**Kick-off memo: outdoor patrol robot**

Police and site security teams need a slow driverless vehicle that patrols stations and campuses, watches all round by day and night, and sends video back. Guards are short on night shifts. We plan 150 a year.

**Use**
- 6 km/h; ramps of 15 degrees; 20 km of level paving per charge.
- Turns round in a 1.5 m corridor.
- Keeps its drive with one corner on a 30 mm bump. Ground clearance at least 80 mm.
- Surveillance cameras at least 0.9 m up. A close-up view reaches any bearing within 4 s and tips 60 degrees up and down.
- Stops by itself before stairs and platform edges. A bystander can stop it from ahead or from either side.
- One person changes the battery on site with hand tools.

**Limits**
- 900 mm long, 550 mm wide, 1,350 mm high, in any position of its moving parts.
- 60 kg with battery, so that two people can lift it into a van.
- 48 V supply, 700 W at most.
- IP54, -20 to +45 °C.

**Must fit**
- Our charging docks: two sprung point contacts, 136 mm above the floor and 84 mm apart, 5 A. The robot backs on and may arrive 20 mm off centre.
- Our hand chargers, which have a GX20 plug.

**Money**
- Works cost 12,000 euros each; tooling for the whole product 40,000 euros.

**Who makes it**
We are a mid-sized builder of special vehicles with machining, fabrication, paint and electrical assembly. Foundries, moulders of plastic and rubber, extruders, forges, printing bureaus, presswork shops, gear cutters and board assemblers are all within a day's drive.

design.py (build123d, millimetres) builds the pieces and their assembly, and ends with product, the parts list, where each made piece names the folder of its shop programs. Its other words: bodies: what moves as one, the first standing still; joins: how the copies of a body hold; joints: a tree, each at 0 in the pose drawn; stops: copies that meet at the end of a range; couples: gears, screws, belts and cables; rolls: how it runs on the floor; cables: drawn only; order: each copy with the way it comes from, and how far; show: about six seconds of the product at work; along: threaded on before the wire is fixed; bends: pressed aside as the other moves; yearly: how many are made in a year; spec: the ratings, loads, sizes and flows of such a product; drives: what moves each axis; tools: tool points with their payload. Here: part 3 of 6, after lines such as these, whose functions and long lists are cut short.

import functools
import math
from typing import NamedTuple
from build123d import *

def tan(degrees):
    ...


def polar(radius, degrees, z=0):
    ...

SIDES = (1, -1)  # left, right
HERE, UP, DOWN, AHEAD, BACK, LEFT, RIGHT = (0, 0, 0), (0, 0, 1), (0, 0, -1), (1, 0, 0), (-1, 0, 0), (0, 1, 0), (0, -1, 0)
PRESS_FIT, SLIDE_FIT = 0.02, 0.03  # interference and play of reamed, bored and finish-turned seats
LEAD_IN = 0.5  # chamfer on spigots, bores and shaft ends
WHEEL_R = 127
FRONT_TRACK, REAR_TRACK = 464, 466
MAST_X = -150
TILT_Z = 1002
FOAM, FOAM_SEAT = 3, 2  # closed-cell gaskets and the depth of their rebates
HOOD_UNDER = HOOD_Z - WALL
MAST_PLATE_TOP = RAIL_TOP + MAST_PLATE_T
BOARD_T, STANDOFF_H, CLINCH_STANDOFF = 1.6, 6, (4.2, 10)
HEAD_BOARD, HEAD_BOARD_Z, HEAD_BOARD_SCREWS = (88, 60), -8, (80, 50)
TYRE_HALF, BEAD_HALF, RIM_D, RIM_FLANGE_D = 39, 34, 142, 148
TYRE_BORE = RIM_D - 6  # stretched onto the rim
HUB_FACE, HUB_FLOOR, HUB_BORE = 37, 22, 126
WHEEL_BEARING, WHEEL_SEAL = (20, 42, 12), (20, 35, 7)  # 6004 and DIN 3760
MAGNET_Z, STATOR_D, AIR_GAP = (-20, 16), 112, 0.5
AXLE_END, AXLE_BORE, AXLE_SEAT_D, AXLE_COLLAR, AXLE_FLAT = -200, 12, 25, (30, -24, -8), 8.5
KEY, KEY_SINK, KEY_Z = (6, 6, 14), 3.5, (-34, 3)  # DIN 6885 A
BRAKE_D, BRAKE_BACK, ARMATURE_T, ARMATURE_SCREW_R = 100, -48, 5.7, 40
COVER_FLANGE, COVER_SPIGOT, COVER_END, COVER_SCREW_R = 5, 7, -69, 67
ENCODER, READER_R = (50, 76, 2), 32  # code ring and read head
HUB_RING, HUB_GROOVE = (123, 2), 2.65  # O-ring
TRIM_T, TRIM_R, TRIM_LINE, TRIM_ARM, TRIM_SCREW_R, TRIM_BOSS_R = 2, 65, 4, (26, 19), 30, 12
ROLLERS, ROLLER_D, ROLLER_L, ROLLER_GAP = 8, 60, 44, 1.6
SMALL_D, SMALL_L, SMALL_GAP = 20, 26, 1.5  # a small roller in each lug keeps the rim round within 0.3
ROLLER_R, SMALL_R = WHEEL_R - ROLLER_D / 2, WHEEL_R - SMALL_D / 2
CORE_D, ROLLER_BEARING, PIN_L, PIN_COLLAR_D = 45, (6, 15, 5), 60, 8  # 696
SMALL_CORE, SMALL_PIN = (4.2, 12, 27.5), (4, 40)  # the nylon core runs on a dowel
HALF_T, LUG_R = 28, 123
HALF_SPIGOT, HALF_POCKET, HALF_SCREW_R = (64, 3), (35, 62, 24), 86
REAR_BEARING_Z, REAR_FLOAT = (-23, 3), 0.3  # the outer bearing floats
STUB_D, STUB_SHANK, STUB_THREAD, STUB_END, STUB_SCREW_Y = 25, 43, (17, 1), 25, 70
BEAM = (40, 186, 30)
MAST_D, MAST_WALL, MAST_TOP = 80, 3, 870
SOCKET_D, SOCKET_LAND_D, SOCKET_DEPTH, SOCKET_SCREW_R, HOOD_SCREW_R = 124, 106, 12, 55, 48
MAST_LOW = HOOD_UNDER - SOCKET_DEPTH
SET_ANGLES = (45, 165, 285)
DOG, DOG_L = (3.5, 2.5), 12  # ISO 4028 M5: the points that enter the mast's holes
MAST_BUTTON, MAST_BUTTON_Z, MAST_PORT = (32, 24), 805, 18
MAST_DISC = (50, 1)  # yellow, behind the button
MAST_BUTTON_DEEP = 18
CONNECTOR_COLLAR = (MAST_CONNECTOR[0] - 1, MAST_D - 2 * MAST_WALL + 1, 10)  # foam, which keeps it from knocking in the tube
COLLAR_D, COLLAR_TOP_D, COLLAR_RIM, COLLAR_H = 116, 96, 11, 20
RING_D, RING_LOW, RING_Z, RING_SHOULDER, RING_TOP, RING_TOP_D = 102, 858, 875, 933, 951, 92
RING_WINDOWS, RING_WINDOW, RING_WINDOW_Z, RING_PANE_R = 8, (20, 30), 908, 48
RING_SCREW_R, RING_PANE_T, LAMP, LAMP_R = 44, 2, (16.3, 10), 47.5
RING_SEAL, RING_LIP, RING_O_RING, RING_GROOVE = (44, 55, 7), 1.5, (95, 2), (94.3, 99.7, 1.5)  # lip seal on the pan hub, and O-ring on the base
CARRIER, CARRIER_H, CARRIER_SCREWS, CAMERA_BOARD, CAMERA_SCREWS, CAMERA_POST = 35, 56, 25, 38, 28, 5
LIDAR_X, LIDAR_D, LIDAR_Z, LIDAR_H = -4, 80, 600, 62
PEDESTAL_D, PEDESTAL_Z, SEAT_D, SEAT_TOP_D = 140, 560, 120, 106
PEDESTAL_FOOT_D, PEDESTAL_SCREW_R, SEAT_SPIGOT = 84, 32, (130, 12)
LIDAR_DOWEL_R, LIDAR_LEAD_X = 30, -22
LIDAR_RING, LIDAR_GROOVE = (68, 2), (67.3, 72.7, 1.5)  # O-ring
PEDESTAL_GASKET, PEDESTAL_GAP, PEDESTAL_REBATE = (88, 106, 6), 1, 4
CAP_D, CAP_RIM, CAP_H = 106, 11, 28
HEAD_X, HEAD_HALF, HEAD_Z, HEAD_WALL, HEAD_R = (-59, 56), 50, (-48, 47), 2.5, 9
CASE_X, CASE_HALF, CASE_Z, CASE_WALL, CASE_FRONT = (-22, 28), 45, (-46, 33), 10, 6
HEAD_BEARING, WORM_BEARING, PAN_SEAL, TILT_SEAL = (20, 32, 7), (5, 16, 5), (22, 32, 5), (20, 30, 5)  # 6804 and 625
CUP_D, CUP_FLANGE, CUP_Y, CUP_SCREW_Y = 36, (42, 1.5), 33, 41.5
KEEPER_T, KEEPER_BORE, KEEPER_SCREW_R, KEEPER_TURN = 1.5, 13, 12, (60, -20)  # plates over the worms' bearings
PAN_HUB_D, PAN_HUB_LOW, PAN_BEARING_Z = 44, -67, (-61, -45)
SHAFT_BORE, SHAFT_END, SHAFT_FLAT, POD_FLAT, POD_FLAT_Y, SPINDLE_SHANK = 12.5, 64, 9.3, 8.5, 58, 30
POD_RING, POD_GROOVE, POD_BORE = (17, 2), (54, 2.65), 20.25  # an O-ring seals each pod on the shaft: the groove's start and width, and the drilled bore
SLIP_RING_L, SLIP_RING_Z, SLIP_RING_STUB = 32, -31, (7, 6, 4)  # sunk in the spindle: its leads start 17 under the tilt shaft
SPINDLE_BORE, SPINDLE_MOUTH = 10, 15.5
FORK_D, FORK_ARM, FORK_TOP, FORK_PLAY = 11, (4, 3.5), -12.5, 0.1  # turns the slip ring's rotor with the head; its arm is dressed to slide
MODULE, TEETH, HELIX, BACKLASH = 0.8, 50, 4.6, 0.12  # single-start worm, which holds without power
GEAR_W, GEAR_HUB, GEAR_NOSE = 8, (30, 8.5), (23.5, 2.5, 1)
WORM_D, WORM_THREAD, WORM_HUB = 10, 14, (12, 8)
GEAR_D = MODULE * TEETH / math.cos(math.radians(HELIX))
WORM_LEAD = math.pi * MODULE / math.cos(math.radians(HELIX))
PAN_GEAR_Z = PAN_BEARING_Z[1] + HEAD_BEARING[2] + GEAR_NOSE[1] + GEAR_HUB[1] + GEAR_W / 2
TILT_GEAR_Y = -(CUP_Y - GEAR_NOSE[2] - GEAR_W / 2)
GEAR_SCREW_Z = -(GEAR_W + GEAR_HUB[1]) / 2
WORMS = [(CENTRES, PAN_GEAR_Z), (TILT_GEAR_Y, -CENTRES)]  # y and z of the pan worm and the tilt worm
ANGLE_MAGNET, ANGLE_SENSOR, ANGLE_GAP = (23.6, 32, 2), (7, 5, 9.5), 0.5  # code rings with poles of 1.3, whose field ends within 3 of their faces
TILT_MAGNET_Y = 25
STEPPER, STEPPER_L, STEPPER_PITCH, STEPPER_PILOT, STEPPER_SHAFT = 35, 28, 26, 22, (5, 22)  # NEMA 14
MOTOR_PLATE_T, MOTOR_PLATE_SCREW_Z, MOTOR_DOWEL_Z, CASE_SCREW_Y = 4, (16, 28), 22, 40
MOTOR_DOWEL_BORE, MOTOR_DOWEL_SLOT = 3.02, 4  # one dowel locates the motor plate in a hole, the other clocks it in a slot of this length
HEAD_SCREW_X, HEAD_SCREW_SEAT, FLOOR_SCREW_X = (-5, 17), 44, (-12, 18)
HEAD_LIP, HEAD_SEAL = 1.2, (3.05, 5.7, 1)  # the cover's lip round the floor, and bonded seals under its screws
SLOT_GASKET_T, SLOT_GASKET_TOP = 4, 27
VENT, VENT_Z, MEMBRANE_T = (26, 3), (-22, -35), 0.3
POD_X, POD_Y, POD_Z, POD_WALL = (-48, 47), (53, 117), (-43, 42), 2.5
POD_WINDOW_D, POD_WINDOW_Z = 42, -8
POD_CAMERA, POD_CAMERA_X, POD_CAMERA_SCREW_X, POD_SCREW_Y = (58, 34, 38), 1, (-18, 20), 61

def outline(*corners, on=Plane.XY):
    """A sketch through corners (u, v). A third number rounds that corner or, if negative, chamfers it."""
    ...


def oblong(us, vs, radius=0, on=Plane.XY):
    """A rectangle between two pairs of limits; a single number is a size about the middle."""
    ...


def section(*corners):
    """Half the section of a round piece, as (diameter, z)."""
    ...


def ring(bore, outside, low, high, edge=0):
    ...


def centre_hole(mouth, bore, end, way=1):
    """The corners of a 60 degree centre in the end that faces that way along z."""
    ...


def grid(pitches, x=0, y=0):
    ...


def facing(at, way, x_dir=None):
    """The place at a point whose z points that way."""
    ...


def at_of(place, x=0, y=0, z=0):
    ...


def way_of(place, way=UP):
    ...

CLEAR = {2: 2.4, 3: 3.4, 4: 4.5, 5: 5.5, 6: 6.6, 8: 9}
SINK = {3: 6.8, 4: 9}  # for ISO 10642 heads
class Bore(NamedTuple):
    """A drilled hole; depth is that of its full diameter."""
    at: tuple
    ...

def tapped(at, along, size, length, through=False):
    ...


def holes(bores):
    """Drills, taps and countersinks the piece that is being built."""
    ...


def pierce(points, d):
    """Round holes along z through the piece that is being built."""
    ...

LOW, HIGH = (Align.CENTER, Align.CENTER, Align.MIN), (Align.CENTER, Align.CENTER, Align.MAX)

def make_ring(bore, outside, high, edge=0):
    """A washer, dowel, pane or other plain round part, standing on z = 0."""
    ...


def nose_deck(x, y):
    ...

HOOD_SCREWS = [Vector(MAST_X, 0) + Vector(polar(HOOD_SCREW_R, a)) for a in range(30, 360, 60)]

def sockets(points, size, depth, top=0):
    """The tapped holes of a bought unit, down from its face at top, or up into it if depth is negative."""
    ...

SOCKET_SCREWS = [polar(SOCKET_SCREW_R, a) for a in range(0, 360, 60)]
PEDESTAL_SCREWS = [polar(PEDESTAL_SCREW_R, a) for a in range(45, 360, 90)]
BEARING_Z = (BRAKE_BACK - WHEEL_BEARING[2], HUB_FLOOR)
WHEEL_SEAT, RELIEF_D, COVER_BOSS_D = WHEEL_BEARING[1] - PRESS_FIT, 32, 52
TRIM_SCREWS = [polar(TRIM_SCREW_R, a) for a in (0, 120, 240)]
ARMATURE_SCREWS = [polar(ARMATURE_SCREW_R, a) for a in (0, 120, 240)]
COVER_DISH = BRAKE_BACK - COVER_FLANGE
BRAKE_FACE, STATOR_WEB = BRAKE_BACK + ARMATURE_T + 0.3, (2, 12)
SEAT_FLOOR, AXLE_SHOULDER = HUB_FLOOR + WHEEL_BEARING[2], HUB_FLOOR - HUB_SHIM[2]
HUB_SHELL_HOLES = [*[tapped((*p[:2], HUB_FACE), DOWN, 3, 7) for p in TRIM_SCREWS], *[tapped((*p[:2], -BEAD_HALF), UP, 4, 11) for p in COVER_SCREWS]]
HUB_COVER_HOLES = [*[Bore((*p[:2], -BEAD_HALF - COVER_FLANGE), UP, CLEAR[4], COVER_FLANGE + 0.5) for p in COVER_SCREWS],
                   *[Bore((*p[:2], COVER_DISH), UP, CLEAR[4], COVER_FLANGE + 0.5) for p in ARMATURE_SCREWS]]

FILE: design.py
@functools.cache
def make_hub_shell():
    seat, floor = WHEEL_SEAT, SEAT_FLOOR
    with BuildPart() as shell:
        revolve(section((0, HUB_FACE), (RIM_FLANGE_D, HUB_FACE, -1), (RIM_FLANGE_D, BEAD_HALF), (RIM_D, BEAD_HALF), (RIM_D, -BEAD_HALF, -LEAD_IN), (HUB_BORE, -BEAD_HALF, -1),
                        (HUB_BORE, MAGNET_Z[1]), (HUB_BORE - 6, MAGNET_Z[1]), (HUB_BORE - 6, HUB_FLOOR), (seat, HUB_FLOOR, -LEAD_IN), (seat, floor),
                        (RELIEF_D, floor), (RELIEF_D, floor + 1), (0, floor + 1)), Axis.Z)
        holes(HUB_SHELL_HOLES)
    return shell.part


HUB_RING_Z = -BEAD_HALF + COVER_SPIGOT / 2


@functools.cache
def make_hub_cover():
    seat, back, spigot = WHEEL_SEAT, -BEAD_HALF - COVER_FLANGE, HUB_BORE - 0.05
    with BuildPart() as cover:
        revolve(section((WHEEL_SEAL[1], COVER_END, -LEAD_IN), (COVER_BOSS_D, COVER_END, -1), (COVER_BOSS_D, COVER_DISH), (BRAKE_D + 16, COVER_DISH, -2), (BRAKE_D + 16, back),
                        (RIM_FLANGE_D, back, -LEAD_IN), (RIM_FLANGE_D, -BEAD_HALF), (spigot, -BEAD_HALF), (spigot, HUB_RING_Z - HUB_GROOVE / 2),
                        (HUB_RING[0], HUB_RING_Z - HUB_GROOVE / 2),
                        (HUB_RING[0], HUB_RING_Z + HUB_GROOVE / 2), (spigot, HUB_RING_Z + HUB_GROOVE / 2), (spigot, COVER_SPIGOT - BEAD_HALF, -LEAD_IN),
                        (BRAKE_D + 6, COVER_SPIGOT - BEAD_HALF),
                        (BRAKE_D + 6, BRAKE_BACK), (seat, BRAKE_BACK, -LEAD_IN), (seat, BEARING_Z[0]), (WHEEL_SEAL[1], BEARING_Z[0])), Axis.Z)
        holes(HUB_COVER_HOLES)
    return cover.part


def keyway():
    with Locations((AXLE_SEAT_D / 2, 0, 0)):
        Box(2 * (KEY[1] - KEY_SINK + 0.3), KEY[0], 200, mode=Mode.SUBTRACT)


@functools.cache
def make_stator():
    low, high, yoke = MAGNET_Z[0] + 1, MAGNET_Z[1] - 1, STATOR_D - 26
    with BuildPart() as stator:
        revolve(section((AXLE_SEAT_D, AXLE_COLLAR[2], -LEAD_IN), (38, AXLE_COLLAR[2]), (38, STATOR_WEB[0]), (yoke, STATOR_WEB[0]), (yoke, low - 4, 2), (STATOR_D - 5, low - 4, 2),
                        (STATOR_D - 5, low), (STATOR_D, low), (STATOR_D, high), (STATOR_D - 5, high), (STATOR_D - 5, high + 4, 2), (yoke, high + 4, 2), (yoke, STATOR_WEB[1]),
                        (AXLE_SEAT_D, STATOR_WEB[1])), Axis.Z)
        with Locations((0, 0, (low + high) / 2)), PolarLocations(STATOR_D / 2, 27):
            Box(5, 2.5, high - low, mode=Mode.SUBTRACT)
        keyway()
        pierce([(-READER_R, 0)], 6)
    return stator.part


def make_magnet_ring():
    return make_ring(STATOR_D + 2 * AIR_GAP, HUB_BORE - 0.1, MAGNET_Z[1] - MAGNET_Z[0], LEAD_IN)


@functools.cache
def make_brake_body():
    with BuildPart() as body:
        revolve(ring(AXLE_SEAT_D, BRAKE_D, BRAKE_FACE, AXLE_COLLAR[1], LEAD_IN), Axis.Z)
        keyway()
    return body.part


@functools.cache
def make_brake_armature():
    with BuildPart() as armature:
        revolve(ring(56, BRAKE_D, 0, ARMATURE_T), Axis.Z)
        pierce(ARMATURE_SCREWS, 4)
    return armature.part


@functools.cache
def make_encoder_reader():
    with BuildPart() as reader:
        Box(12, 18, HUB_FLOOR - 2.6 - STATOR_WEB[1], align=LOW)
    return reader.part


@functools.cache
def make_tyre():
    with BuildPart() as tyre:
        with BuildSketch(Plane.XZ):
            with BuildLine():
                bead, flank, crown = RIM_FLANGE_D / 2 + 1, 96, WHEEL_R
                Polyline((bead, BEAD_HALF), (TYRE_BORE / 2, BEAD_HALF), (TYRE_BORE / 2, -BEAD_HALF), (bead, -BEAD_HALF))
                Spline((bead, -BEAD_HALF), (flank, -TYRE_HALF), (crown - 10, -TYRE_HALF + 9), (crown, 0), (crown - 10, TYRE_HALF - 9), (flank, TYRE_HALF), (bead, BEAD_HALF))
            make_face()
        revolve(axis=Axis.Z)
    return tyre.part


@functools.cache
def make_wheel_trim():
    """A bright ring with three forked spokes round a boss."""
    root, tip = TRIM_ARM

    def fork(less, reach):
        return outline(*[tuple(Vector(x, y).rotate(Axis.Z, a))[:2] + (r,) for a in (0, 120, 240) for x, y, r in
                         ((reach, less - tip / 2, 2), (reach, tip / 2 - less, 2), (*polar((root / 2 + 5 - less) / math.sin(math.pi / 3), 60)[:2], 3 + less))])

    with BuildPart() as trim:
        revolve(ring(2 * (TRIM_R - TRIM_LINE - 1), 2 * TRIM_R, 0, TRIM_T), Axis.Z)
        extrude(fork(0, TRIM_R - 3), TRIM_T)
        extrude(fork(TRIM_LINE, TRIM_R - 9), TRIM_T, mode=Mode.SUBTRACT)
        with BuildSketch():
            Circle(TRIM_BOSS_R)
            with PolarLocations(TRIM_SCREW_R, 3):
                SlotOverall(24, 9)
                with Locations((5, 0)):
                    Rectangle(TRIM_R - 17, 2.5)
        extrude(amount=TRIM_T)
        pierce(TRIM_SCREWS, CLEAR[3])
    return trim.part


# ---- Roller wheel: two hub halves clamp the pins of large and small rollers in turn; z runs outward from the joint

ROLLER_ANGLES = [k * 360 / ROLLERS for k in range(ROLLERS)]
LUG_ANGLES = [a + 180 / ROLLERS for a in ROLLER_ANGLES]
HALF_SCREWS = [polar(HALF_SCREW_R, a) for a in LUG_ANGLES[::2]]
OUTER_HALF_HOLES = [*[tapped((*p[:2], HALF_T), DOWN, 3, 7) for p in TRIM_SCREWS], *[tapped(p, UP, 5, 14) for p in HALF_SCREWS]]
INNER_HALF_HOLES = [Bore(p, DOWN, CLEAR[5], HALF_T + 1) for p in HALF_SCREWS]
WINDOW_R, WINDOW_HALF = WHEEL_R - ROLLER_D - ROLLER_GAP, ROLLER_L / 2 + ROLLER_GAP
LUG_EDGE = 18  # the lugs' outer edges are rounded like the rollers
PIN_END = 1.5  # chamfer of the pins and corner of their slots
SMALL_POCKET = SMALL_D / 2 + SMALL_GAP


def roller_window():
    return oblong((WINDOW_R, WHEEL_R + 10), 2 * WINDOW_HALF, 6)


def pin_slot():
    return oblong((ROLLER_R - ROLLER_BEARING[0] / 2, ROLLER_R + ROLLER_BEARING[0] / 2), PIN_L + 0.1, PIN_END)


def small_pocket():
    return oblong((SMALL_R - SMALL_POCKET, WHEEL_R + 6), SMALL_CORE[2] + 0.5, 3.2)


def small_slot():
    return oblong((SMALL_R - SMALL_PIN[0] / 2, SMALL_R + SMALL_PIN[0] / 2), SMALL_PIN[1] + 1.6, 1.3)


def roller_seats(way):
    """Cuts the rollers' windows, the slots for their pins and the pocket into a hub half that lies that way from the joint."""
    extrude([Rot(0, 0, a) * roller_window() for a in ROLLER_ANGLES], 2 * HALF_T, both=True, mode=Mode.SUBTRACT)
    extrude([Rot(0, 0, a) * pin_slot() for a in ROLLER_ANGLES], way * ROLLER_BEARING[0] / 2, mode=Mode.SUBTRACT)
    extrude([Rot(0, 0, a) * small_pocket() for a in LUG_ANGLES], way * SMALL_POCKET, mode=Mode.SUBTRACT)
    extrude([Rot(0, 0, a) * small_slot() for a in LUG_ANGLES], way * SMALL_PIN[0] / 2, mode=Mode.SUBTRACT)
    revolve(ring(2 * HALF_POCKET[0], 2 * HALF_POCKET[1], 0, way * HALF_POCKET[2]), Axis.Z, mode=Mode.SUBTRACT)


def outer_half_section():
    """Its bearing slides in its seat, so that the half lifts off the rollers."""
    seat, floor = WHEEL_BEARING[1], REAR_BEARING_Z[1] + WHEEL_BEARING[2] + REAR_FLOAT
    return section((0, HALF_T), (2 * LUG_R, HALF_T, LUG_EDGE), (2 * LUG_R, 0), (HALF_SPIGOT[0], 0, -LEAD_IN), (HALF_SPIGOT[0], HALF_SPIGOT[1]), (seat, HALF_SPIGOT[1], -LEAD_IN),
                   (seat, floor), (RELIEF_D, floor), (RELIEF_D, STUB_END + 1), (0, STUB_END + 1))


def inner_half_section():
    spigot, top = HALF_SPIGOT[0] - 0.05, HALF_SPIGOT[1] - 0.2
    return section((RELIEF_D, -HALF_T), (2 * LUG_R, -HALF_T, LUG_EDGE), (2 * LUG_R, 0), (spigot, 0), (spigot, top, -LEAD_IN), (WHEEL_SEAT, top, -LEAD_IN),
                   (WHEEL_SEAT, REAR_BEARING_Z[0]), (RELIEF_D, REAR_BEARING_Z[0]))


def make_outer_half():
    with BuildPart() as half:
        revolve(outer_half_section(), Axis.Z)
        roller_seats(1)
        holes(OUTER_HALF_HOLES)
    return half.part


def make_inner_half():
    with BuildPart() as half:
        revolve(inner_half_section(), Axis.Z)
        roller_seats(-1)
        holes(INNER_HALF_HOLES)
    return half.part


STUB_SHOULDER = (BEAM[1] - REAR_TRACK) / 2
STUB_HOLES = [tapped((-WHEEL_BEARING[0] / 2, 0, STUB_SCREW_Y - REAR_TRACK / 2), AHEAD, 6, WHEEL_BEARING[0], True)]
STUB_NUT_Z = REAR_BEARING_Z[1] + WHEEL_BEARING[2]


@functools.cache
def make_stub_axle():
    d, low, neck = WHEEL_BEARING[0], STUB_SHOULDER - STUB_SHANK, STUB_NUT_Z - 2
    with BuildPart() as axle:
        revolve(section((0, low), (d - SLIDE_FIT, low, -1), (d - SLIDE_FIT, STUB_SHOULDER), (STUB_D, STUB_SHOULDER), (STUB_D, REAR_BEARING_Z[0]),
                        (d, REAR_BEARING_Z[0]), (d, neck, -LEAD_IN),
                        (15.4, neck), (15.4, neck + 2), (STUB_THREAD[0], neck + 2), (STUB_THREAD[0], STUB_END, -0.8), (0, STUB_END)), Axis.Z)
        holes(STUB_HOLES)
    return axle.part


def make_hub_spacer():
    return make_ring(WHEEL_BEARING[0] + 0.2, STUB_D, REAR_BEARING_Z[1] - REAR_BEARING_Z[0] - WHEEL_BEARING[2], 0.3)


ROLLER_SEAT, CORE_BORE = ROLLER_L / 2 - ROLLER_BEARING[2], 12


@functools.cache
def make_roller_core():
    seat, end = ROLLER_BEARING[1] - 0.07, ROLLER_L / 2
    with BuildPart() as core:
        revolve(section((CORE_D, -end), (CORE_D, end), (seat, end, -LEAD_IN), (seat, ROLLER_SEAT), (CORE_BORE, ROLLER_SEAT), (CORE_BORE, -ROLLER_SEAT),
                        (seat, -ROLLER_SEAT), (seat, -end, -LEAD_IN)), Axis.Z)
    return core.part


def tread(d, length, core, edge):
    """Barrelled to the wheel's own radius."""
    end = length / 2
    shoulder = math.sqrt(WHEEL_R ** 2 - end ** 2) - WHEEL_R + d / 2
    with BuildPart() as barrel:
        with BuildSketch(Plane.XZ) as half:
            with BuildLine():
                Polyline((shoulder, end), (core / 2, end), (core / 2, -end), (shoulder, -end))
                ThreePointArc((shoulder, -end), (d / 2, 0), (shoulder, end))
            make_face()
            fillet(half.vertices().group_by(Axis.X)[-1], edge)
        revolve(axis=Axis.Z)
    return barrel.part


@functools.cache
def make_roller_tread():
    return tread(ROLLER_D, ROLLER_L, CORE_D, 2)


@functools.cache
def make_small_tread():
    return tread(SMALL_D, SMALL_L, SMALL_CORE[1], 1)


def make_small_core():
    """Its ends stand out of the rubber and take the thrust."""
    bore, outside, length = SMALL_CORE
    with BuildPart() as core:
        revolve(ring(bore, outside, -length / 2, length / 2), Axis.Z)
    return core.part


@functools.cache
def make_roller_pin():
    d, end = ROLLER_BEARING[0], PIN_L / 2
    with BuildPart() as pin:
        revolve(section((0, -end), (d, -end, -PIN_END), (d, -ROLLER_SEAT), (PIN_COLLAR_D, -ROLLER_SEAT), (PIN_COLLAR_D, ROLLER_SEAT), (d, ROLLER_SEAT),
                        (d, end, -PIN_END), (0, end)), Axis.Z)
    return pin.part


# ---- Lidar

SEAT_SCREW_Z = PEDESTAL_Z - SEAT_SPIGOT[1] / 2
SEAT_ANGLES, SEAT_T = range(45, 360, 90), 5
SEAT_LEDGE = 6
SEAT_HOLES = [*[tapped(polar(SEAT_SPIGOT[0] / 2, a, SEAT_SCREW_Z - PEDESTAL_Z), polar(-1, a), 3, 10, True) for a in SEAT_ANGLES],
              Bore((0, 0, LIDAR_Z - PEDESTAL_Z), DOWN, CLEAR[6], SEAT_T + 1), Bore((LIDAR_LEAD_X, 0, LIDAR_Z - PEDESTAL_Z), DOWN, 12, SEAT_T + 1),
              *[Bore((0, s * LIDAR_DOWEL_R, LIDAR_Z - PEDESTAL_Z), DOWN, 4 - PRESS_FIT, SEAT_T + 2, reamed=True) for s in SIDES]]


def make_pedestal():
    """Stands on the mast plate, through the nose's deck, which its skirt follows."""
    top, bore, deck = PEDESTAL_Z - MAST_PLATE_TOP, SEAT_SPIGOT[0] + 0.4, Pos(-LIDAR_X, 0, -MAST_PLATE_TOP) * nose_deck(LIDAR_X, 0)
    with BuildPart() as pedestal:
        revolve(section((PEDESTAL_FOOT_D - 6, 0), (PEDESTAL_D, 0), (PEDESTAL_D, top), (bore, top, -LEAD_IN), (bore, 18), (PEDESTAL_FOOT_D - 6, 18)), Axis.Z)
        split(bisect_by=Plane(deck).offset(PEDESTAL_GAP))
        with Locations(deck):
            Cylinder(PEDESTAL_GASKET[1] / 2 + 2, PEDESTAL_REBATE, align=LOW, mode=Mode.SUBTRACT)
        revolve(section((36, 0), (PEDESTAL_FOOT_D, 0, -LEAD_IN), (PEDESTAL_FOOT_D, 17), (PEDESTAL_FOOT_D - 6, 17), (PEDESTAL_FOOT_D - 6, SEAT_T), (36, SEAT_T)), Axis.Z)
        pierce(PEDESTAL_SCREWS, CLEAR[4])
        holes([Bore(polar(PEDESTAL_D / 2, a, SEAT_SCREW_Z - MAST_PLATE_TOP), polar(-1, a), CLEAR[3], 6, sink=SINK[3]) for a in SEAT_ANGLES])
    return pedestal.part


def make_pedestal_gasket():
    return make_ring(*PEDESTAL_GASKET)


def seat_section():
    top, (spigot, deep) = LIDAR_Z - PEDESTAL_Z, SEAT_SPIGOT
    return section((CLEAR[6], top), (SEAT_TOP_D, top, 3), (SEAT_D, SEAT_LEDGE), (PEDESTAL_D, SEAT_LEDGE, -4), (PEDESTAL_D, 0), (spigot, 0), (spigot, -deep, -LEAD_IN),
                   (SEAT_D - 6, -deep), (SEAT_D - 6, 0), (SEAT_TOP_D - 8, top - SEAT_T), (CLEAR[6], top - SEAT_T))


def make_lidar_seat():
    top = LIDAR_Z - PEDESTAL_Z
    with BuildPart() as seat:
        revolve(seat_section(), Axis.Z)
        revolve(ring(*LIDAR_GROOVE[:2], top - LIDAR_GROOVE[2], top), Axis.Z, mode=Mode.SUBTRACT)
        holes(SEAT_HOLES)
    return seat.part


def make_lidar():
    with BuildPart() as lidar:
        revolve(ring(0, LIDAR_D, 0, LIDAR_H, 1.5), Axis.Z)
        sockets([(0, 0)], 6, -10)
        sockets([(0, s * LIDAR_DOWEL_R) for s in SIDES], 4.05, -6)
    return lidar.part


CAP_LAP, CAP_ROOF = 6, 6

def make_lidar_cap():
    with BuildPart() as cap:
        with BuildSketch(Plane.XZ) as half:
            with BuildLine():
                lip = LIDAR_D / 2 + 0.3
                Polyline((3, CAP_H), (0, CAP_H), (0, CAP_H - CAP_ROOF), (lip - 19, CAP_H - CAP_ROOF), (lip - 4, CAP_H - CAP_ROOF - 5), (lip - 4, CAP_LAP),
                         (lip, CAP_LAP), (lip, 0), (lip + 2, 0), (CAP_D / 2, CAP_RIM), (CAP_D / 2, CAP_RIM + 3))
                TangentArc((3, CAP_H), (CAP_D / 2, CAP_RIM + 3), tangent=(1, 0))
            make_face()
            fillet(half.vertices().group_by(Axis.X)[-1], 2)
        revolve(axis=Axis.Z)
    return cap.part


# ---- Mast

SOCKET_T = HOOD_UNDER - MAST_PLATE_TOP
SOCKET_HOLES = [*[tapped(p, UP, 6, 9.6) for p in SOCKET_SCREWS], *[tapped((p.X - MAST_X, p.Y, SOCKET_T), DOWN, 4, 10) for p in HOOD_SCREWS]]
COLLAR_SCREW_Z = 7
COLLAR_HOLES = [tapped(polar(COLLAR_D / 2, a, COLLAR_SCREW_Z), polar(-1, a), 4, 14, True) for a in SET_ANGLES]


def make_mast_socket():
    """The mast is welded into it, all round the bore. The hood is screwed to its land, and no screw hole goes through."""
    bore, seat, floor, rebate = MAST_D - 2 * MAST_WALL, MAST_D + 0.3, SOCKET_T - SOCKET_DEPTH, SOCKET_T - FOAM_SEAT
    with BuildPart() as socket:
        revolve(section((bore, 0, 2), (SOCKET_D, 0), (SOCKET_D, rebate), (SOCKET_LAND_D, rebate), (SOCKET_LAND_D, SOCKET_T), (seat, SOCKET_T, -LEAD_IN),
                        (seat, floor), (bore, floor)), Axis.Z)
        holes(SOCKET_HOLES)
    return socket.part


def make_mast_gasket():
    return make_ring(SOCKET_LAND_D + 0.5, SOCKET_D - 1, FOAM)


RING_SET_Z = 6
MAST_HOLES = [Bore((MAST_D / 2, 0, MAST_BUTTON_Z - MAST_LOW), BACK, MAST_PORT, MAST_WALL + 3),
              *[Bore(polar(MAST_D / 2, a, RING_LOW + RING_SET_Z - MAST_LOW), polar(-1, a), DOG[0] + 0.1, MAST_WALL + 1) for a in SET_ANGLES]]


def make_mast():
    with BuildPart() as mast:
        revolve(ring(MAST_D - 2 * MAST_WALL, MAST_D, 0, MAST_TOP - MAST_LOW), Axis.Z)
        holes(MAST_HOLES)
    return mast.part


def make_mast_button():
    """A palm button that latches, wired in line with the stop button; z points out of the mast, whose axis runs along x.
    Its rubber sleeve snaps into the mast, and its hollow foot keeps it from turning."""
    (d, high), outer, bead = MAST_BUTTON, MAST_D / 2, MAST_PORT + 1.4
    catch = math.sqrt((outer - MAST_WALL) ** 2 - (bead / 2) ** 2) - outer
    with BuildPart() as button:
        revolve(section((0, -4), (d - 6, -4), (d - 6, 7, -1), (d - 14, 7), (d - 14, 11), (d, 11, 1.5), (d, high, 5), (0, high)), Axis.Z)
        with Locations(facing((0, 0, -outer), AHEAD)):
            Cylinder(outer + MAST_DISC[1], 2 * d, mode=Mode.SUBTRACT)
        revolve(section((0, -MAST_BUTTON_DEEP), (MAST_PORT - 1, -MAST_BUTTON_DEEP, -LEAD_IN), (MAST_PORT - 1, catch - 4), (bead, catch), (MAST_PORT, catch),
                        (MAST_PORT, MAST_DISC[1] + 1), (0, MAST_DISC[1] + 1)), Axis.Z)
    return button.part


def make_mast_disc():
    """Bent round the mast and stuck to the button, with which it comes off."""
    d, thick = MAST_DISC
    with BuildPart() as disc:
        with Locations(facing((0, 0, -MAST_D / 2), AHEAD)):
            Cylinder(MAST_D / 2 + thick, 2 * d)
            Cylinder(MAST_D / 2, 2 * d, mode=Mode.SUBTRACT)
        revolve(ring(MAST_PORT + 2, d, -MAST_D / 2, 2 * thick), Axis.Z, mode=Mode.INTERSECT)  # passes the button's bead
    return disc.part


def make_connector_collar():
    return make_ring(*CONNECTOR_COLLAR)


def make_mast_collar():
    """Covers the hood's screws. With the mast's top unplugged and its button pulled, collar and hood lift right off."""
    bore = MAST_D + 0.4
    with BuildPart() as collar:
        revolve(section((COLLAR_D - 8, 0), (COLLAR_D, 0), (COLLAR_D, COLLAR_RIM, 4), (COLLAR_TOP_D, COLLAR_H, 4), (bore, COLLAR_H), (bore, 12, -LEAD_IN),
                        (MAST_D + 9, 12), (MAST_D + 9, 3.5), (COLLAR_D - 8, 3.5)), Axis.Z)
        holes(COLLAR_HOLES)
    return collar.part


# ---- Camera ring

RING_BASE_T, RING_BORE, RING_PORT_D, RING_PORT_R = RING_Z - RING_LOW, 16, 10, 29
RING_ANGLES = [k * 360 / RING_WINDOWS for k in range(RING_WINDOWS)]
RING_SCREWS = [polar(RING_SCREW_R, a + 180 / RING_WINDOWS) for a in RING_ANGLES[::2]]
RING_BASE_HOLES = [*[Bore((*p[:2], RING_BASE_T), DOWN, CLEAR[3], RING_BASE_T + 1) for p in RING_SCREWS],
                   *[Bore((*p, RING_BASE_T), DOWN, CLEAR[4], 6) for p in grid((CARRIER_SCREWS, CARRIER_SCREWS))],
                   *[Bore(polar(RING_PORT_R, a, z), way, RING_PORT_D, 6, sink=RING_PORT_D + 3)  # cable ways, their edges taken off
                     for a in RING_ANGLES[::2] for z, way in ((RING_BASE_T, DOWN), (MAST_TOP - RING_LOW, UP))],
                   *[tapped(polar(RING_D / 2, a, RING_SET_Z), polar(-1, a), 5, 11, True) for a in SET_ANGLES]]
CAMERA_FACES = [facing(polar(CARRIER / 2, a, RING_WINDOW_Z - RING_Z), polar(1, a), UP) for a in RING_ANGLES[::2]]
CAMERA_PINS = [(s * CAMERA_SCREWS / 2, s * CAMERA_SCREWS / 2) for s in SIDES]
SPINDLE_SET_Z = 36
CARRIER_HOLES = [Bore(HERE, UP, 14, CARRIER_H + 1, sink=RING_BORE + 1),
                 Bore((0, 0, CARRIER_H), DOWN, HEAD_BEARING[0], SPINDLE_SHANK + 2, sink=HEAD_BEARING[0] + 2 * LEAD_IN, reamed=True),
                 *[tapped((*p, 0), UP, 4, 8) for p in grid((CARRIER_SCREWS, CARRIER_SCREWS))],
                 *[tapped(at_of(face, *p), way_of(face, DOWN), 2, 5) for face in CAMERA_FACES for p in CAMERA_PINS],
                 tapped((-CARRIER / 2, 0, SPINDLE_SET_Z), AHEAD, 4, 8.5, True)]


def make_ring_base():
    with BuildPart() as base:
        revolve(section((MAST_D + 0.4, 0, -LEAD_IN), (RING_D, 0, -1), (RING_D, RING_BASE_T), (RING_BORE, RING_BASE_T), (RING_BORE, MAST_TOP - RING_LOW, 2),
                        (MAST_D + 0.4, MAST_TOP - RING_LOW)), Axis.Z)
        holes(RING_BASE_HOLES)
    return base.part


def make_camera_carrier():
    with BuildPart() as carrier:
        Box(CARRIER, CARRIER, CARRIER_H, align=LOW)
        holes(CARRIER_HOLES)
    return carrier.part


def make_ring_shell():
    top, shoulder, bore = RING_TOP - RING_Z, RING_SHOULDER - RING_Z, 2 * RING_PANE_R - 4
    seat, boss = RING_SEAL[1] + 0.2, top - RING_LIP - RING_SEAL[2]
    with BuildPart() as shell:
        revolve(section((bore, 0), (RING_D, 0), (RING_D, shoulder, 20), (RING_TOP_D, top, 2), (PAN_HUB_D + 2, top), (PAN_HUB_D + 2, top - RING_LIP),
                        (seat, top - RING_LIP), (seat, boss, -LEAD_IN), (seat + 7, boss), (seat + 7, top - 3), (RING_TOP_D - 8, top - 3), (bore, shoulder)), Axis.Z)
        with PolarLocations(RING_SCREW_R, len(RING_SCREWS), 180 / RING_WINDOWS):
            Box(8, 9, 12, align=LOW)
        sockets(RING_SCREWS, 4, -7)
        revolve(ring(*RING_GROOVE[:2], 0, RING_GROOVE[2]), Axis.Z, mode=Mode.SUBTRACT)
        for a in RING_ANGLES:
            face = Plane(polar(RING_PANE_R, a, RING_WINDOW_Z - RING_Z), x_dir=polar(1, a + 90), z_dir=polar(1, a))
            extrude(oblong(RING_WINDOW[0] + 0.6, RING_WINDOW[1] + 0.6, RING_WINDOW[0] / 2 + 0.3, on=face), 5, mode=Mode.SUBTRACT)
            extrude(oblong(16.4, 16.4, 8.2, on=face), -5, mode=Mode.SUBTRACT)
    return shell.part


@functools.cache
def make_ring_pane():
    with BuildPart() as pane:
        extrude(oblong(*RING_WINDOW, RING_WINDOW[0] / 2), RING_PANE_T)
    return pane.part


@functools.cache
def make_ring_camera():
    """38 mm board camera with an M12 x 0.5 lens."""
    with BuildPart() as camera:
        extrude(oblong(CAMERA_BOARD, CAMERA_BOARD, 1), BOARD_T)
        extrude(oblong(22, 22, 1), 1 - CAMERA_POST)  # the parts and the socket on its back
        extrude(oblong(17, 17, 2), 10)
        Cylinder(7, RING_PANE_R - 3.5 - CARRIER / 2 - CAMERA_POST, align=LOW)
        pierce(CAMERA_PINS, 2.2)
    return camera.part


# ---- Pan and tilt: the two axes share their worm, wheel, motor and bearings

SPINDLE_LOW = RING_Z + CARRIER_H - SPINDLE_SHANK - TILT_Z
SPINDLE_TOP = PAN_GEAR_Z + GEAR_W / 2 + GEAR_NOSE[2]
SPINDLE_FLATS = (RING_Z + SPINDLE_SET_Z - TILT_Z, PAN_GEAR_Z + GEAR_SCREW_Z)
SLIP_RING_SEAT = SLIP_RING_Z - SLIP_RING_L
FLAT_L = 6  # flats for the set screws


def make_pan_spindle():
    d, collar = HEAD_BEARING[0], RING_Z + CARRIER_H - TILT_Z
    with BuildPart() as spindle:
        revolve(section((SPINDLE_BORE, SPINDLE_LOW), (d - 0.02, SPINDLE_LOW, -LEAD_IN), (d - 0.02, collar), (PAN_SEAL[0], collar),
                        (PAN_SEAL[0], PAN_BEARING_Z[0], -0.3), (d, PAN_BEARING_Z[0]),
                        (d, SPINDLE_TOP, -LEAD_IN), *centre_hole(SPINDLE_MOUTH, SHAFT_BORE, SPINDLE_TOP), (SHAFT_BORE, SLIP_RING_SEAT),
                        (SPINDLE_BORE, SLIP_RING_SEAT)), Axis.Z)
        with Locations(*[(-SHAFT_FLAT - 2, 0, z) for z in SPINDLE_FLATS]):
            Box(4, d, FLAT_L, mode=Mode.SUBTRACT)
    return spindle.part


def make_pan_hub():
    seat, lip, top = HEAD_BEARING[1] - PRESS_FIT, PAN_BEARING_Z[1] + HEAD_BEARING[2], CASE_Z[0] + CASE_WALL
    with BuildPart() as hub:
        revolve(section((seat, PAN_HUB_LOW, -LEAD_IN), (PAN_HUB_D, PAN_HUB_LOW, -LEAD_IN), (PAN_HUB_D, CASE_Z[0]), (CUP_D - 2 * SLIDE_FIT, CASE_Z[0]),
                        (CUP_D - 2 * SLIDE_FIT, top, -LEAD_IN),
                        (HEAD_BEARING[1] - 4, top), (HEAD_BEARING[1] - 4, lip), (seat, lip)), Axis.Z)
    return hub.part


def make_pan_spacer():
    return make_ring(HEAD_BEARING[0] + 0.2, GEAR_NOSE[0], PAN_BEARING_Z[1] - PAN_BEARING_Z[0] - HEAD_BEARING[2], 0.3)


@functools.cache
def make_tilt_cup():
    """Holds a bearing and a seal, and slides in the case, where a set screw locks it; z is the distance from the head's middle."""
    seat, lip, end = HEAD_BEARING[1] - PRESS_FIT, CUP_Y + HEAD_BEARING[2], CASE_HALF + CUP_FLANGE[1]
    with BuildPart() as cup:
        revolve(section((seat, CUP_Y, -0.3), (CUP_D - 2 * SLIDE_FIT, CUP_Y, -LEAD_IN), (CUP_D - 2 * SLIDE_FIT, CASE_HALF), (CUP_FLANGE[0], CASE_HALF), (CUP_FLANGE[0], end),
                        (TILT_SEAL[1], end, -LEAD_IN), (TILT_SEAL[1], lip), (seat, lip)), Axis.Z)
    return cup.part


TILT_FLAT_Y, TILT_LEAD = TILT_GEAR_Y - GEAR_SCREW_Z, (9, -6, 20)  # the cables' slot: width, from, to
TILT_COLLAR = (TILT_MAGNET_Y, CUP_Y)
TILT_SHAFT_HOLES = [tapped((0, HEAD_BEARING[0] / 2, s * POD_SCREW_Y), RIGHT, 3, 5, True) for s in SIDES]


def tilt_slot():
    return oblong(TILT_LEAD[0], TILT_LEAD[1:], TILT_LEAD[0] / 2, on=Plane.XZ)


def make_tilt_shaft():
    """z runs to the left, x ahead and y down."""
    d = HEAD_BEARING[0]
    with BuildPart() as shaft:
        revolve(section(*centre_hole(SHAFT_BORE + 2 * LEAD_IN, SHAFT_BORE, -SHAFT_END, -1)[::-1], (d, -SHAFT_END, -1), (d, TILT_COLLAR[0]), (GEAR_NOSE[0], TILT_COLLAR[0]),
                        (GEAR_NOSE[0], TILT_COLLAR[1]), (d, TILT_COLLAR[1]), (d, SHAFT_END, -1), (SHAFT_BORE, SHAFT_END)), Axis.Z)
        with Locations((SHAFT_FLAT + 2, 0, TILT_FLAT_Y)):
            Box(4, d, FLAT_L, mode=Mode.SUBTRACT)
        with Locations(*[(POD_FLAT + 2, 0, s * SHAFT_END) for s in SIDES]):
            Box(4, d, 2 * (SHAFT_END - POD_FLAT_Y), mode=Mode.SUBTRACT)
        for side in SIDES:
            revolve(ring(POD_RING[0], d + 1, side * POD_GROOVE[0], side * sum(POD_GROOVE)), Axis.Z, mode=Mode.SUBTRACT)
        extrude(tilt_slot(), d, mode=Mode.SUBTRACT)
        holes(TILT_SHAFT_HOLES)
    return shaft.part


def gear_teeth():
    """The involute outline of the worm wheel, with a tooth on +x."""
    pitch, pressure = GEAR_D / 2, math.atan(tan(20) / math.cos(math.radians(HELIX)))
    base, root, tip = pitch * math.cos(pressure), pitch - 1.25 * MODULE, pitch + MODULE

    def flank(r, k, side):
        angle = math.acos(base / r)
        half = math.pi / (2 * TEETH) - BACKLASH / GEAR_D + math.tan(pressure) - pressure - math.tan(angle) + angle
        return polar(r, k * 360 / TEETH + side * math.degrees(half))

    edges = []
    for k in range(TEETH):
        edges += [Edge.make_three_point_arc(*[flank(r, k, -1) for r in (root, pitch, tip)]), Edge.make_line(flank(tip, k, -1), flank(tip, k, 1)),
                  Edge.make_three_point_arc(*[flank(r, k, 1) for r in (tip, pitch, root)]), Edge.make_line(flank(root, k, 1), flank(root, k + 1, -1))]
    return Face(Wire(edges))


GEAR_HOLES = [tapped((0, GEAR_HUB[0] / 2, GEAR_SCREW_Z), RIGHT, 4, 6, True)]
GEAR_BORE = HEAD_BEARING[0] + SLIDE_FIT


def wheel_section(rim):
    face, hub = GEAR_W / 2, -GEAR_W / 2 - GEAR_HUB[1]
    low, high = hub - GEAR_NOSE[1], face + GEAR_NOSE[2]
    return section((GEAR_BORE, low, -0.3), (GEAR_NOSE[0], low), (GEAR_NOSE[0], hub), (GEAR_HUB[0], hub, -LEAD_IN), (GEAR_HUB[0], -face), (rim, -face), (rim, face),
                   (GEAR_NOSE[0], face), (GEAR_NOSE[0], high), (GEAR_BORE, high, -0.3))


@functools.cache
def make_worm_wheel():
    twist = math.degrees(GEAR_W * tan(HELIX) / (GEAR_D / 2))
    with BuildPart() as wheel:
        add(Solid.extrude_linear_with_rotation(Location((0, 0, -GEAR_W / 2), (0, 0, -twist / 2)) * gear_teeth(), (0, 0, 0), (0, 0, GEAR_W), twist))
        Hole(GEAR_HUB[0] / 2)
        revolve(wheel_section(GEAR_HUB[0] + 2), Axis.Z)
        holes(GEAR_HOLES)
    return wheel.part


MOTOR_X = CASE_X[0] - MOTOR_PLATE_T
WORM_BACK = CASE_X[0] + 2
WORM_TIP_D, WORM_ROOT_D = WORM_D + 2 * MODULE, WORM_D - 2.5 * MODULE
WORM_GROOVE = WORM_LEAD / 2 - 2.5 * MODULE * tan(20)  # its width at the root
WORM_NECK_D, WORM_SHOULDER, WORM_END, WORM_CENTRE = WORM_ROOT_D - 0.6, CASE_X[1] - WORM_BEARING[2], CASE_X[1] + 4, 2
WORM_CHAMFER = (WORM_TIP_D - WORM_NECK_D) / 2  # 45 degrees at both ends, so that the thread runs out without a feather edge
WORM_SOCKET = MOTOR_X + STEPPER_SHAFT[1] + 2 - WORM_BACK
WORM_HOLES = [Bore((0, 0, WORM_BACK), UP, STEPPER_SHAFT[0], WORM_SOCKET, reamed=True), tapped((WORM_HUB[0] / 2, 0, WORM_BACK + WORM_HUB[1] / 2), BACK, 3, 4, True),
              Bore((WORM_NECK_D / 2, 0, WORM_THREAD / 2 + 6), BACK, 2.5, WORM_NECK_D + 1)]  # a pin holds it here while its nut is tightened


def worm_section():
    """Its thrust goes into the front bearing both ways: a nut clamps the inner ring against its shoulder."""
    half, hub, journal = WORM_THREAD / 2, WORM_BACK + WORM_HUB[1], WORM_BEARING[0]
    return section((0, WORM_BACK), (WORM_HUB[0], WORM_BACK, -0.3), (WORM_HUB[0], hub), (WORM_NECK_D, hub), (WORM_NECK_D, -half),
                   (WORM_TIP_D, WORM_CHAMFER - half), (WORM_TIP_D, half - WORM_CHAMFER), (WORM_NECK_D, half), (WORM_NECK_D, WORM_SHOULDER - 2),
                   (6.6, WORM_SHOULDER - 2), (6.6, WORM_SHOULDER), (journal, WORM_SHOULDER), (journal, WORM_END, -LEAD_IN), *centre_hole(WORM_CENTRE, 0, WORM_END))


@functools.cache
def make_worm():
    rise = WORM_TIP_D / 2 + 0.2 - WORM_ROOT_D / 2
    groove = outline(*[(WORM_ROOT_D / 2 + r, s * (WORM_GROOVE / 2 + r * tan(20))) for r, s in ((0, -1), (rise, -1), (rise, 1), (0, 1))], on=Plane.XZ)
    turn = Solid.sweep(groove, Wire([Edge.make_helix(WORM_LEAD, WORM_LEAD, WORM_D / 2)]), is_frenet=True)
    with BuildPart() as worm:
        revolve(worm_section(), Axis.Z)
        holes(WORM_HOLES)
        for k in range(-4, 4):
            add(Pos(0, 0, k * WORM_LEAD) * turn, mode=Mode.SUBTRACT)
    return worm.part


CASE_INSIDE = (CASE_X[1] - CASE_FRONT, CASE_HALF - CASE_WALL, CASE_Z[0] + CASE_WALL)
CASE_WINDOW = ((-8, 26), (-8, 20))  # y and z of the cable way in the front wall
MOTOR_PLATE_SCREWS = [(s * CASE_SCREW_Y, z) for s in SIDES for z in MOTOR_PLATE_SCREW_Z]
MOTOR_DOWELS = [(s * CASE_SCREW_Y, MOTOR_DOWEL_Z) for s in SIDES]
FLOOR_SCREWS = [(x, s * CASE_SCREW_Y) for s in SIDES for x in FLOOR_SCREW_X]
KEEPER_SCREWS = [tuple(Vector(at) + Vector(polar(s * KEEPER_SCREW_R, turn)))[:2] for at, turn in zip(WORMS, KEEPER_TURN) for s in SIDES]
HEAD_SCREWS = [(x, s * CASE_SCREW_Y) for s in SIDES for x in HEAD_SCREW_X]
CASE_HOLES = [*[tapped((CASE_X[0], *p), AHEAD, 3, 7) for p in MOTOR_PLATE_SCREWS], *[Bore((CASE_X[0], *p), AHEAD, 3 - PRESS_FIT, 8, reamed=True) for p in MOTOR_DOWELS],
              *[tapped((CASE_X[1], *p), BACK, 3, 7) for p in grid(HEAD_BOARD_SCREWS, 0, HEAD_BOARD_Z)], *[tapped((*p, CASE_Z[0]), UP, 3, 7) for p in FLOOR_SCREWS],
              *[tapped((*p, CASE_Z[1]), DOWN, 3, 9) for p in HEAD_SCREWS],
              *[tapped((CASE_X[1], *p), BACK, 3, 7) for p in KEEPER_SCREWS],
              *[tapped((CASE_X[1], s * CUP_SCREW_Y, 0), BACK, 3, CASE_X[1] - CUP_D / 2, True) for s in SIDES],
              Bore((CASE_X[1], TILT_FLAT_Y, 0), BACK, 5, CASE_FRONT + 1)]  # lets a key at the tilt wheel's set screw


def case_pocket():
    return oblong(2 * CASE_INSIDE[1], (CASE_INSIDE[2], CASE_Z[1] + 14), 9, on=Plane.YZ.offset(CASE_X[0]))


def case_window():
    return oblong(*CASE_WINDOW, 9, on=Plane.YZ)


def make_gear_case():
    front, half, floor = CASE_INSIDE
    with BuildPart() as case:
        extrude(oblong(2 * CASE_HALF, CASE_Z, on=Plane.YZ.offset(CASE_X[0])), CASE_X[1] - CASE_X[0])
        extrude(case_pocket(), front - CASE_X[0], mode=Mode.SUBTRACT)
        extrude(case_window(), CASE_X[1], mode=Mode.SUBTRACT)
        holes([Bore((0, s * CASE_HALF, 0), (0, -s, 0), CUP_D, CASE_WALL + 1, sink=CUP_D + 2 * LEAD_IN) for s in SIDES])
        holes([Bore((0, 0, CASE_Z[0]), UP, CUP_D, CASE_WALL + 1, sink=CUP_D + 2 * LEAD_IN)])
        with Locations(*[facing((CASE_X[1], *p), AHEAD) for p in WORMS]):
            add(Solid.revolve(section((0, 0), (WORM_BEARING[1] + 2 * LEAD_IN, 0), (WORM_BEARING[1], -LEAD_IN), (WORM_BEARING[1], -WORM_BEARING[2]),
                                      (KEEPER_BORE, -WORM_BEARING[2]), (KEEPER_BORE, -CASE_FRONT), (0, -CASE_FRONT)), 360, Axis.Z), mode=Mode.SUBTRACT)
        holes(CASE_HOLES)
    return case.part


@functools.cache
def make_bearing_keeper():
    with BuildPart() as keeper:
        extrude(outline((KEEPER_SCREW_R + 8.5, 0, 4), (0, 11, 9), (-KEEPER_SCREW_R - 8.5, 0, 4), (0, -11, 9)), KEEPER_T)
        pierce([HERE], KEEPER_BORE)
        pierce([(s * KEEPER_SCREW_R, 0) for s in SIDES], CLEAR[3])
    return keeper.part


MOTOR_SCREWS = [p for at in WORMS for p in grid((STEPPER_PITCH, STEPPER_PITCH), *at)]
MOTOR_PLATE_HOLES = [Bore((*p, MOTOR_PLATE_T), DOWN, CLEAR[3], MOTOR_PLATE_T + 1, sink=SINK[3]) for p in MOTOR_SCREWS]
MOTOR_DOWEL_HOLES = [Bore((*p, MOTOR_PLATE_T), DOWN, MOTOR_DOWEL_BORE, MOTOR_PLATE_T + 1, reamed=True) for p in MOTOR_DOWELS]


def dowel_slot():
    """It points at the other dowel, so that their distance may scatter."""
    return Pos(*MOTOR_DOWELS[1]) * oblong(MOTOR_DOWEL_SLOT, MOTOR_DOWEL_BORE, MOTOR_DOWEL_BORE / 2)


def make_motor_plate():
    """x is the head's y, and y its z."""
    with BuildPart() as plate:
        extrude(oblong(2 * CASE_HALF, CASE_Z, 1), MOTOR_PLATE_T)
        pierce(WORMS, STEPPER_PILOT + 0.1)
        pierce(MOTOR_PLATE_SCREWS, CLEAR[3])
        pierce([(0, SPINDLE_FLATS[1])], 5)  # lets a key at the pan wheel's set screw
        extrude(oblong(40, (2, 22), 6), MOTOR_PLATE_T, mode=Mode.SUBTRACT)
        extrude(oblong(FORK_ARM[0], (FORK_TOP - FORK_ARM[1] - 3, 8), 1.5), MOTOR_PLATE_T, mode=Mode.SUBTRACT)  # for the slip ring's fork
        extrude(dowel_slot(), MOTOR_PLATE_T, mode=Mode.SUBTRACT)
        holes(MOTOR_PLATE_HOLES + MOTOR_DOWEL_HOLES[:1])
    return plate.part


@functools.cache
def make_stepper():
    with BuildPart() as motor:
        extrude(oblong(STEPPER, STEPPER, -4), -STEPPER_L)
        Cylinder(STEPPER_PILOT / 2, 2, align=LOW)
        sockets([(0, 0)], STEPPER_SHAFT[0] + 0.1, 8, 2)
        sockets(grid((STEPPER_PITCH, STEPPER_PITCH)), 3, 5)
    return motor.part


STEPPER_FLAT = 2  # D shaft


@functools.cache
def make_stepper_shaft():
    d, length = STEPPER_SHAFT
    with BuildPart() as shaft:
        revolve(ring(0, d - 0.01, -5.9, length, 0.3), Axis.Z)
        extrude(oblong((STEPPER_FLAT, d), d, on=Plane.XY.offset(length)), 6 - length, mode=Mode.SUBTRACT)
    return shaft.part


STUB_FOOT = 0.5  # where the flats of the rotor's stub start


def make_slip_ring():
    d = SLIP_RING_STUB[0]
    with BuildPart() as capsule:
        revolve(section((0, -SLIP_RING_L), (SHAFT_BORE - 0.1, -SLIP_RING_L, -LEAD_IN), (SHAFT_BORE - 0.1, 0), (d + 0.1, 0), (d + 0.1, -3), (d + 2.1, -3),
                        (d + 2.1, -6), (0, -6)), Axis.Z)
    return capsule.part


def make_slip_ring_rotor():
    d, flats, high = SLIP_RING_STUB
    with BuildPart() as rotor:
        revolve(section((0, -5.95), (d + 2, -5.95), (d + 2, -3.05), (d, -3.05), (d, high), (0, high)), Axis.Z)
        with Locations(*[(0, s * (flats / 2 + 1), STUB_FOOT) for s in SIDES]):
            Box(d, 2, high, align=LOW, mode=Mode.SUBTRACT)
    return rotor.part


def make_slip_ring_fork():
    """Bonded over the rotor's flats. The leads rise between its cheeks, clear of the spindle, and its arm floats in the motor plate's slot."""
    (d, flats, _), (wide, thick), low = SLIP_RING_STUB, FORK_ARM, SLIP_RING_Z + STUB_FOOT
    with BuildPart() as fork:
        with BuildSketch(Plane.XY.offset(low)):
            Circle(FORK_D / 2)
            add(oblong((d / 2, FORK_D), FORK_D), mode=Mode.SUBTRACT)
        extrude(amount=FORK_TOP - low)
        extrude(oblong((MOTOR_X + 0.5, 0), wide - FORK_PLAY, 0.5, on=Plane.XY.offset(FORK_TOP)), -thick)
        extrude(oblong((-d / 2 - 0.2, FORK_D), flats + 0.2, 1.5, on=Plane.XY.offset(low)), FORK_TOP - low, mode=Mode.SUBTRACT)
    return fork.part


@functools.cache
def make_angle_sensor():
    with BuildPart() as sensor:
        Box(*ANGLE_SENSOR, align=LOW)
    return sensor.part


HEAD_FLOOR_T = CASE_Z[0] - HEAD_Z[0]


def head_outline(less, z=0):
    return oblong((HEAD_X[0] + less, HEAD_X[1] - less), 2 * (HEAD_HALF - less), HEAD_R - less, on=Plane.XY.offset(z))


def make_head_floor():
    with BuildPart() as floor:
        extrude(head_outline(HEAD_LIP + 0.3), HEAD_FLOOR_T)
        pierce([(0, 0)], PAN_HUB_D + 0.5)
        pierce(FLOOR_SCREWS, CLEAR[3])
    return floor.part


def make_floor_gasket():
    """Lies on the floor round the gear case; the step in the cover's rim squeezes it."""
    with BuildPart() as gasket:
        extrude(head_outline(HEAD_LIP + 0.2) - oblong((HEAD_X[0] + 7, HEAD_X[1] - 7), 2 * CASE_HALF, 3), FOAM)
    return gasket.part


@functools.cache
def make_slot_gasket():
    """Stuck to the gear case's side round a tilt cup, where it closes the cover's slot."""
    with BuildPart() as gasket:
        extrude(oblong((MOTOR_X, -MOTOR_X), (CASE_Z[0] + FOAM, SLOT_GASKET_TOP)), SLOT_GASKET_T)
        pierce([HERE], CUP_FLANGE[0])
    return gasket.part


def make_vent_membrane():
    with BuildPart() as membrane:
        extrude(oblong(VENT[0] + 8, VENT_Z[0] - VENT_Z[1] + VENT[1] + 8, 3), MEMBRANE_T)
    return membrane.part


def make_head_cover():
    """It is screwed down from above and lifts off between the pods, which stay on their shaft."""
    roof, rebate = HEAD_Z[1] - 4, HEAD_FLOOR_T + FOAM_SEAT
    with BuildPart() as cover:
        extrude(head_outline(0, HEAD_Z[0]), HEAD_Z[1] - HEAD_Z[0])
        fillet(cover.edges().group_by(Axis.Z)[-1], HEAD_R - 3)
        extrude(head_outline(HEAD_WALL, HEAD_Z[0]), roof - HEAD_Z[0], mode=Mode.SUBTRACT)
        extrude(head_outline(HEAD_LIP, HEAD_Z[0]), rebate, mode=Mode.SUBTRACT)
        with Locations(*[(*p, CASE_Z[1]) for p in HEAD_SCREWS]):
            Cylinder(5, roof - CASE_Z[1], align=LOW)
        extrude(oblong(HEAD_BEARING[0] + 2, (HEAD_Z[0] - 20, HEAD_BEARING[0] / 2 + 1), HEAD_BEARING[0] / 2 + 1, on=Plane.XZ), HEAD_HALF, both=True, mode=Mode.SUBTRACT)
        for z in VENT_Z:
            extrude(oblong(VENT[0], (z - VENT[1] / 2, z + VENT[1] / 2), VENT[1] / 2, on=Plane.YZ.offset(HEAD_X[0])), HEAD_WALL, mode=Mode.SUBTRACT)
        pierce(HEAD_SCREWS, CLEAR[3])
        sockets(HEAD_SCREWS, 6.5, HEAD_Z[1] - HEAD_SCREW_SEAT, HEAD_Z[1])
    return cover.part


POD_CAMERA_LOW = POD_WINDOW_Z - POD_CAMERA[2] / 2
POD_FRONT_T, POD_PANE_T = 5, 2.5
POD_SCREW_SEAT, POD_PANE_X = POD_Z[0] + 2, POD_X[1] - POD_PANE_T


def pod_bore(side):
    """The O-ring's seat, which is drilled to size after printing."""
    return Bore((0, side * POD_Y[0], 0), (0, side, 0), POD_BORE, POD_FLAT_Y - POD_Y[0] + 0.2, sink=POD_BORE + 2 * LEAD_IN)
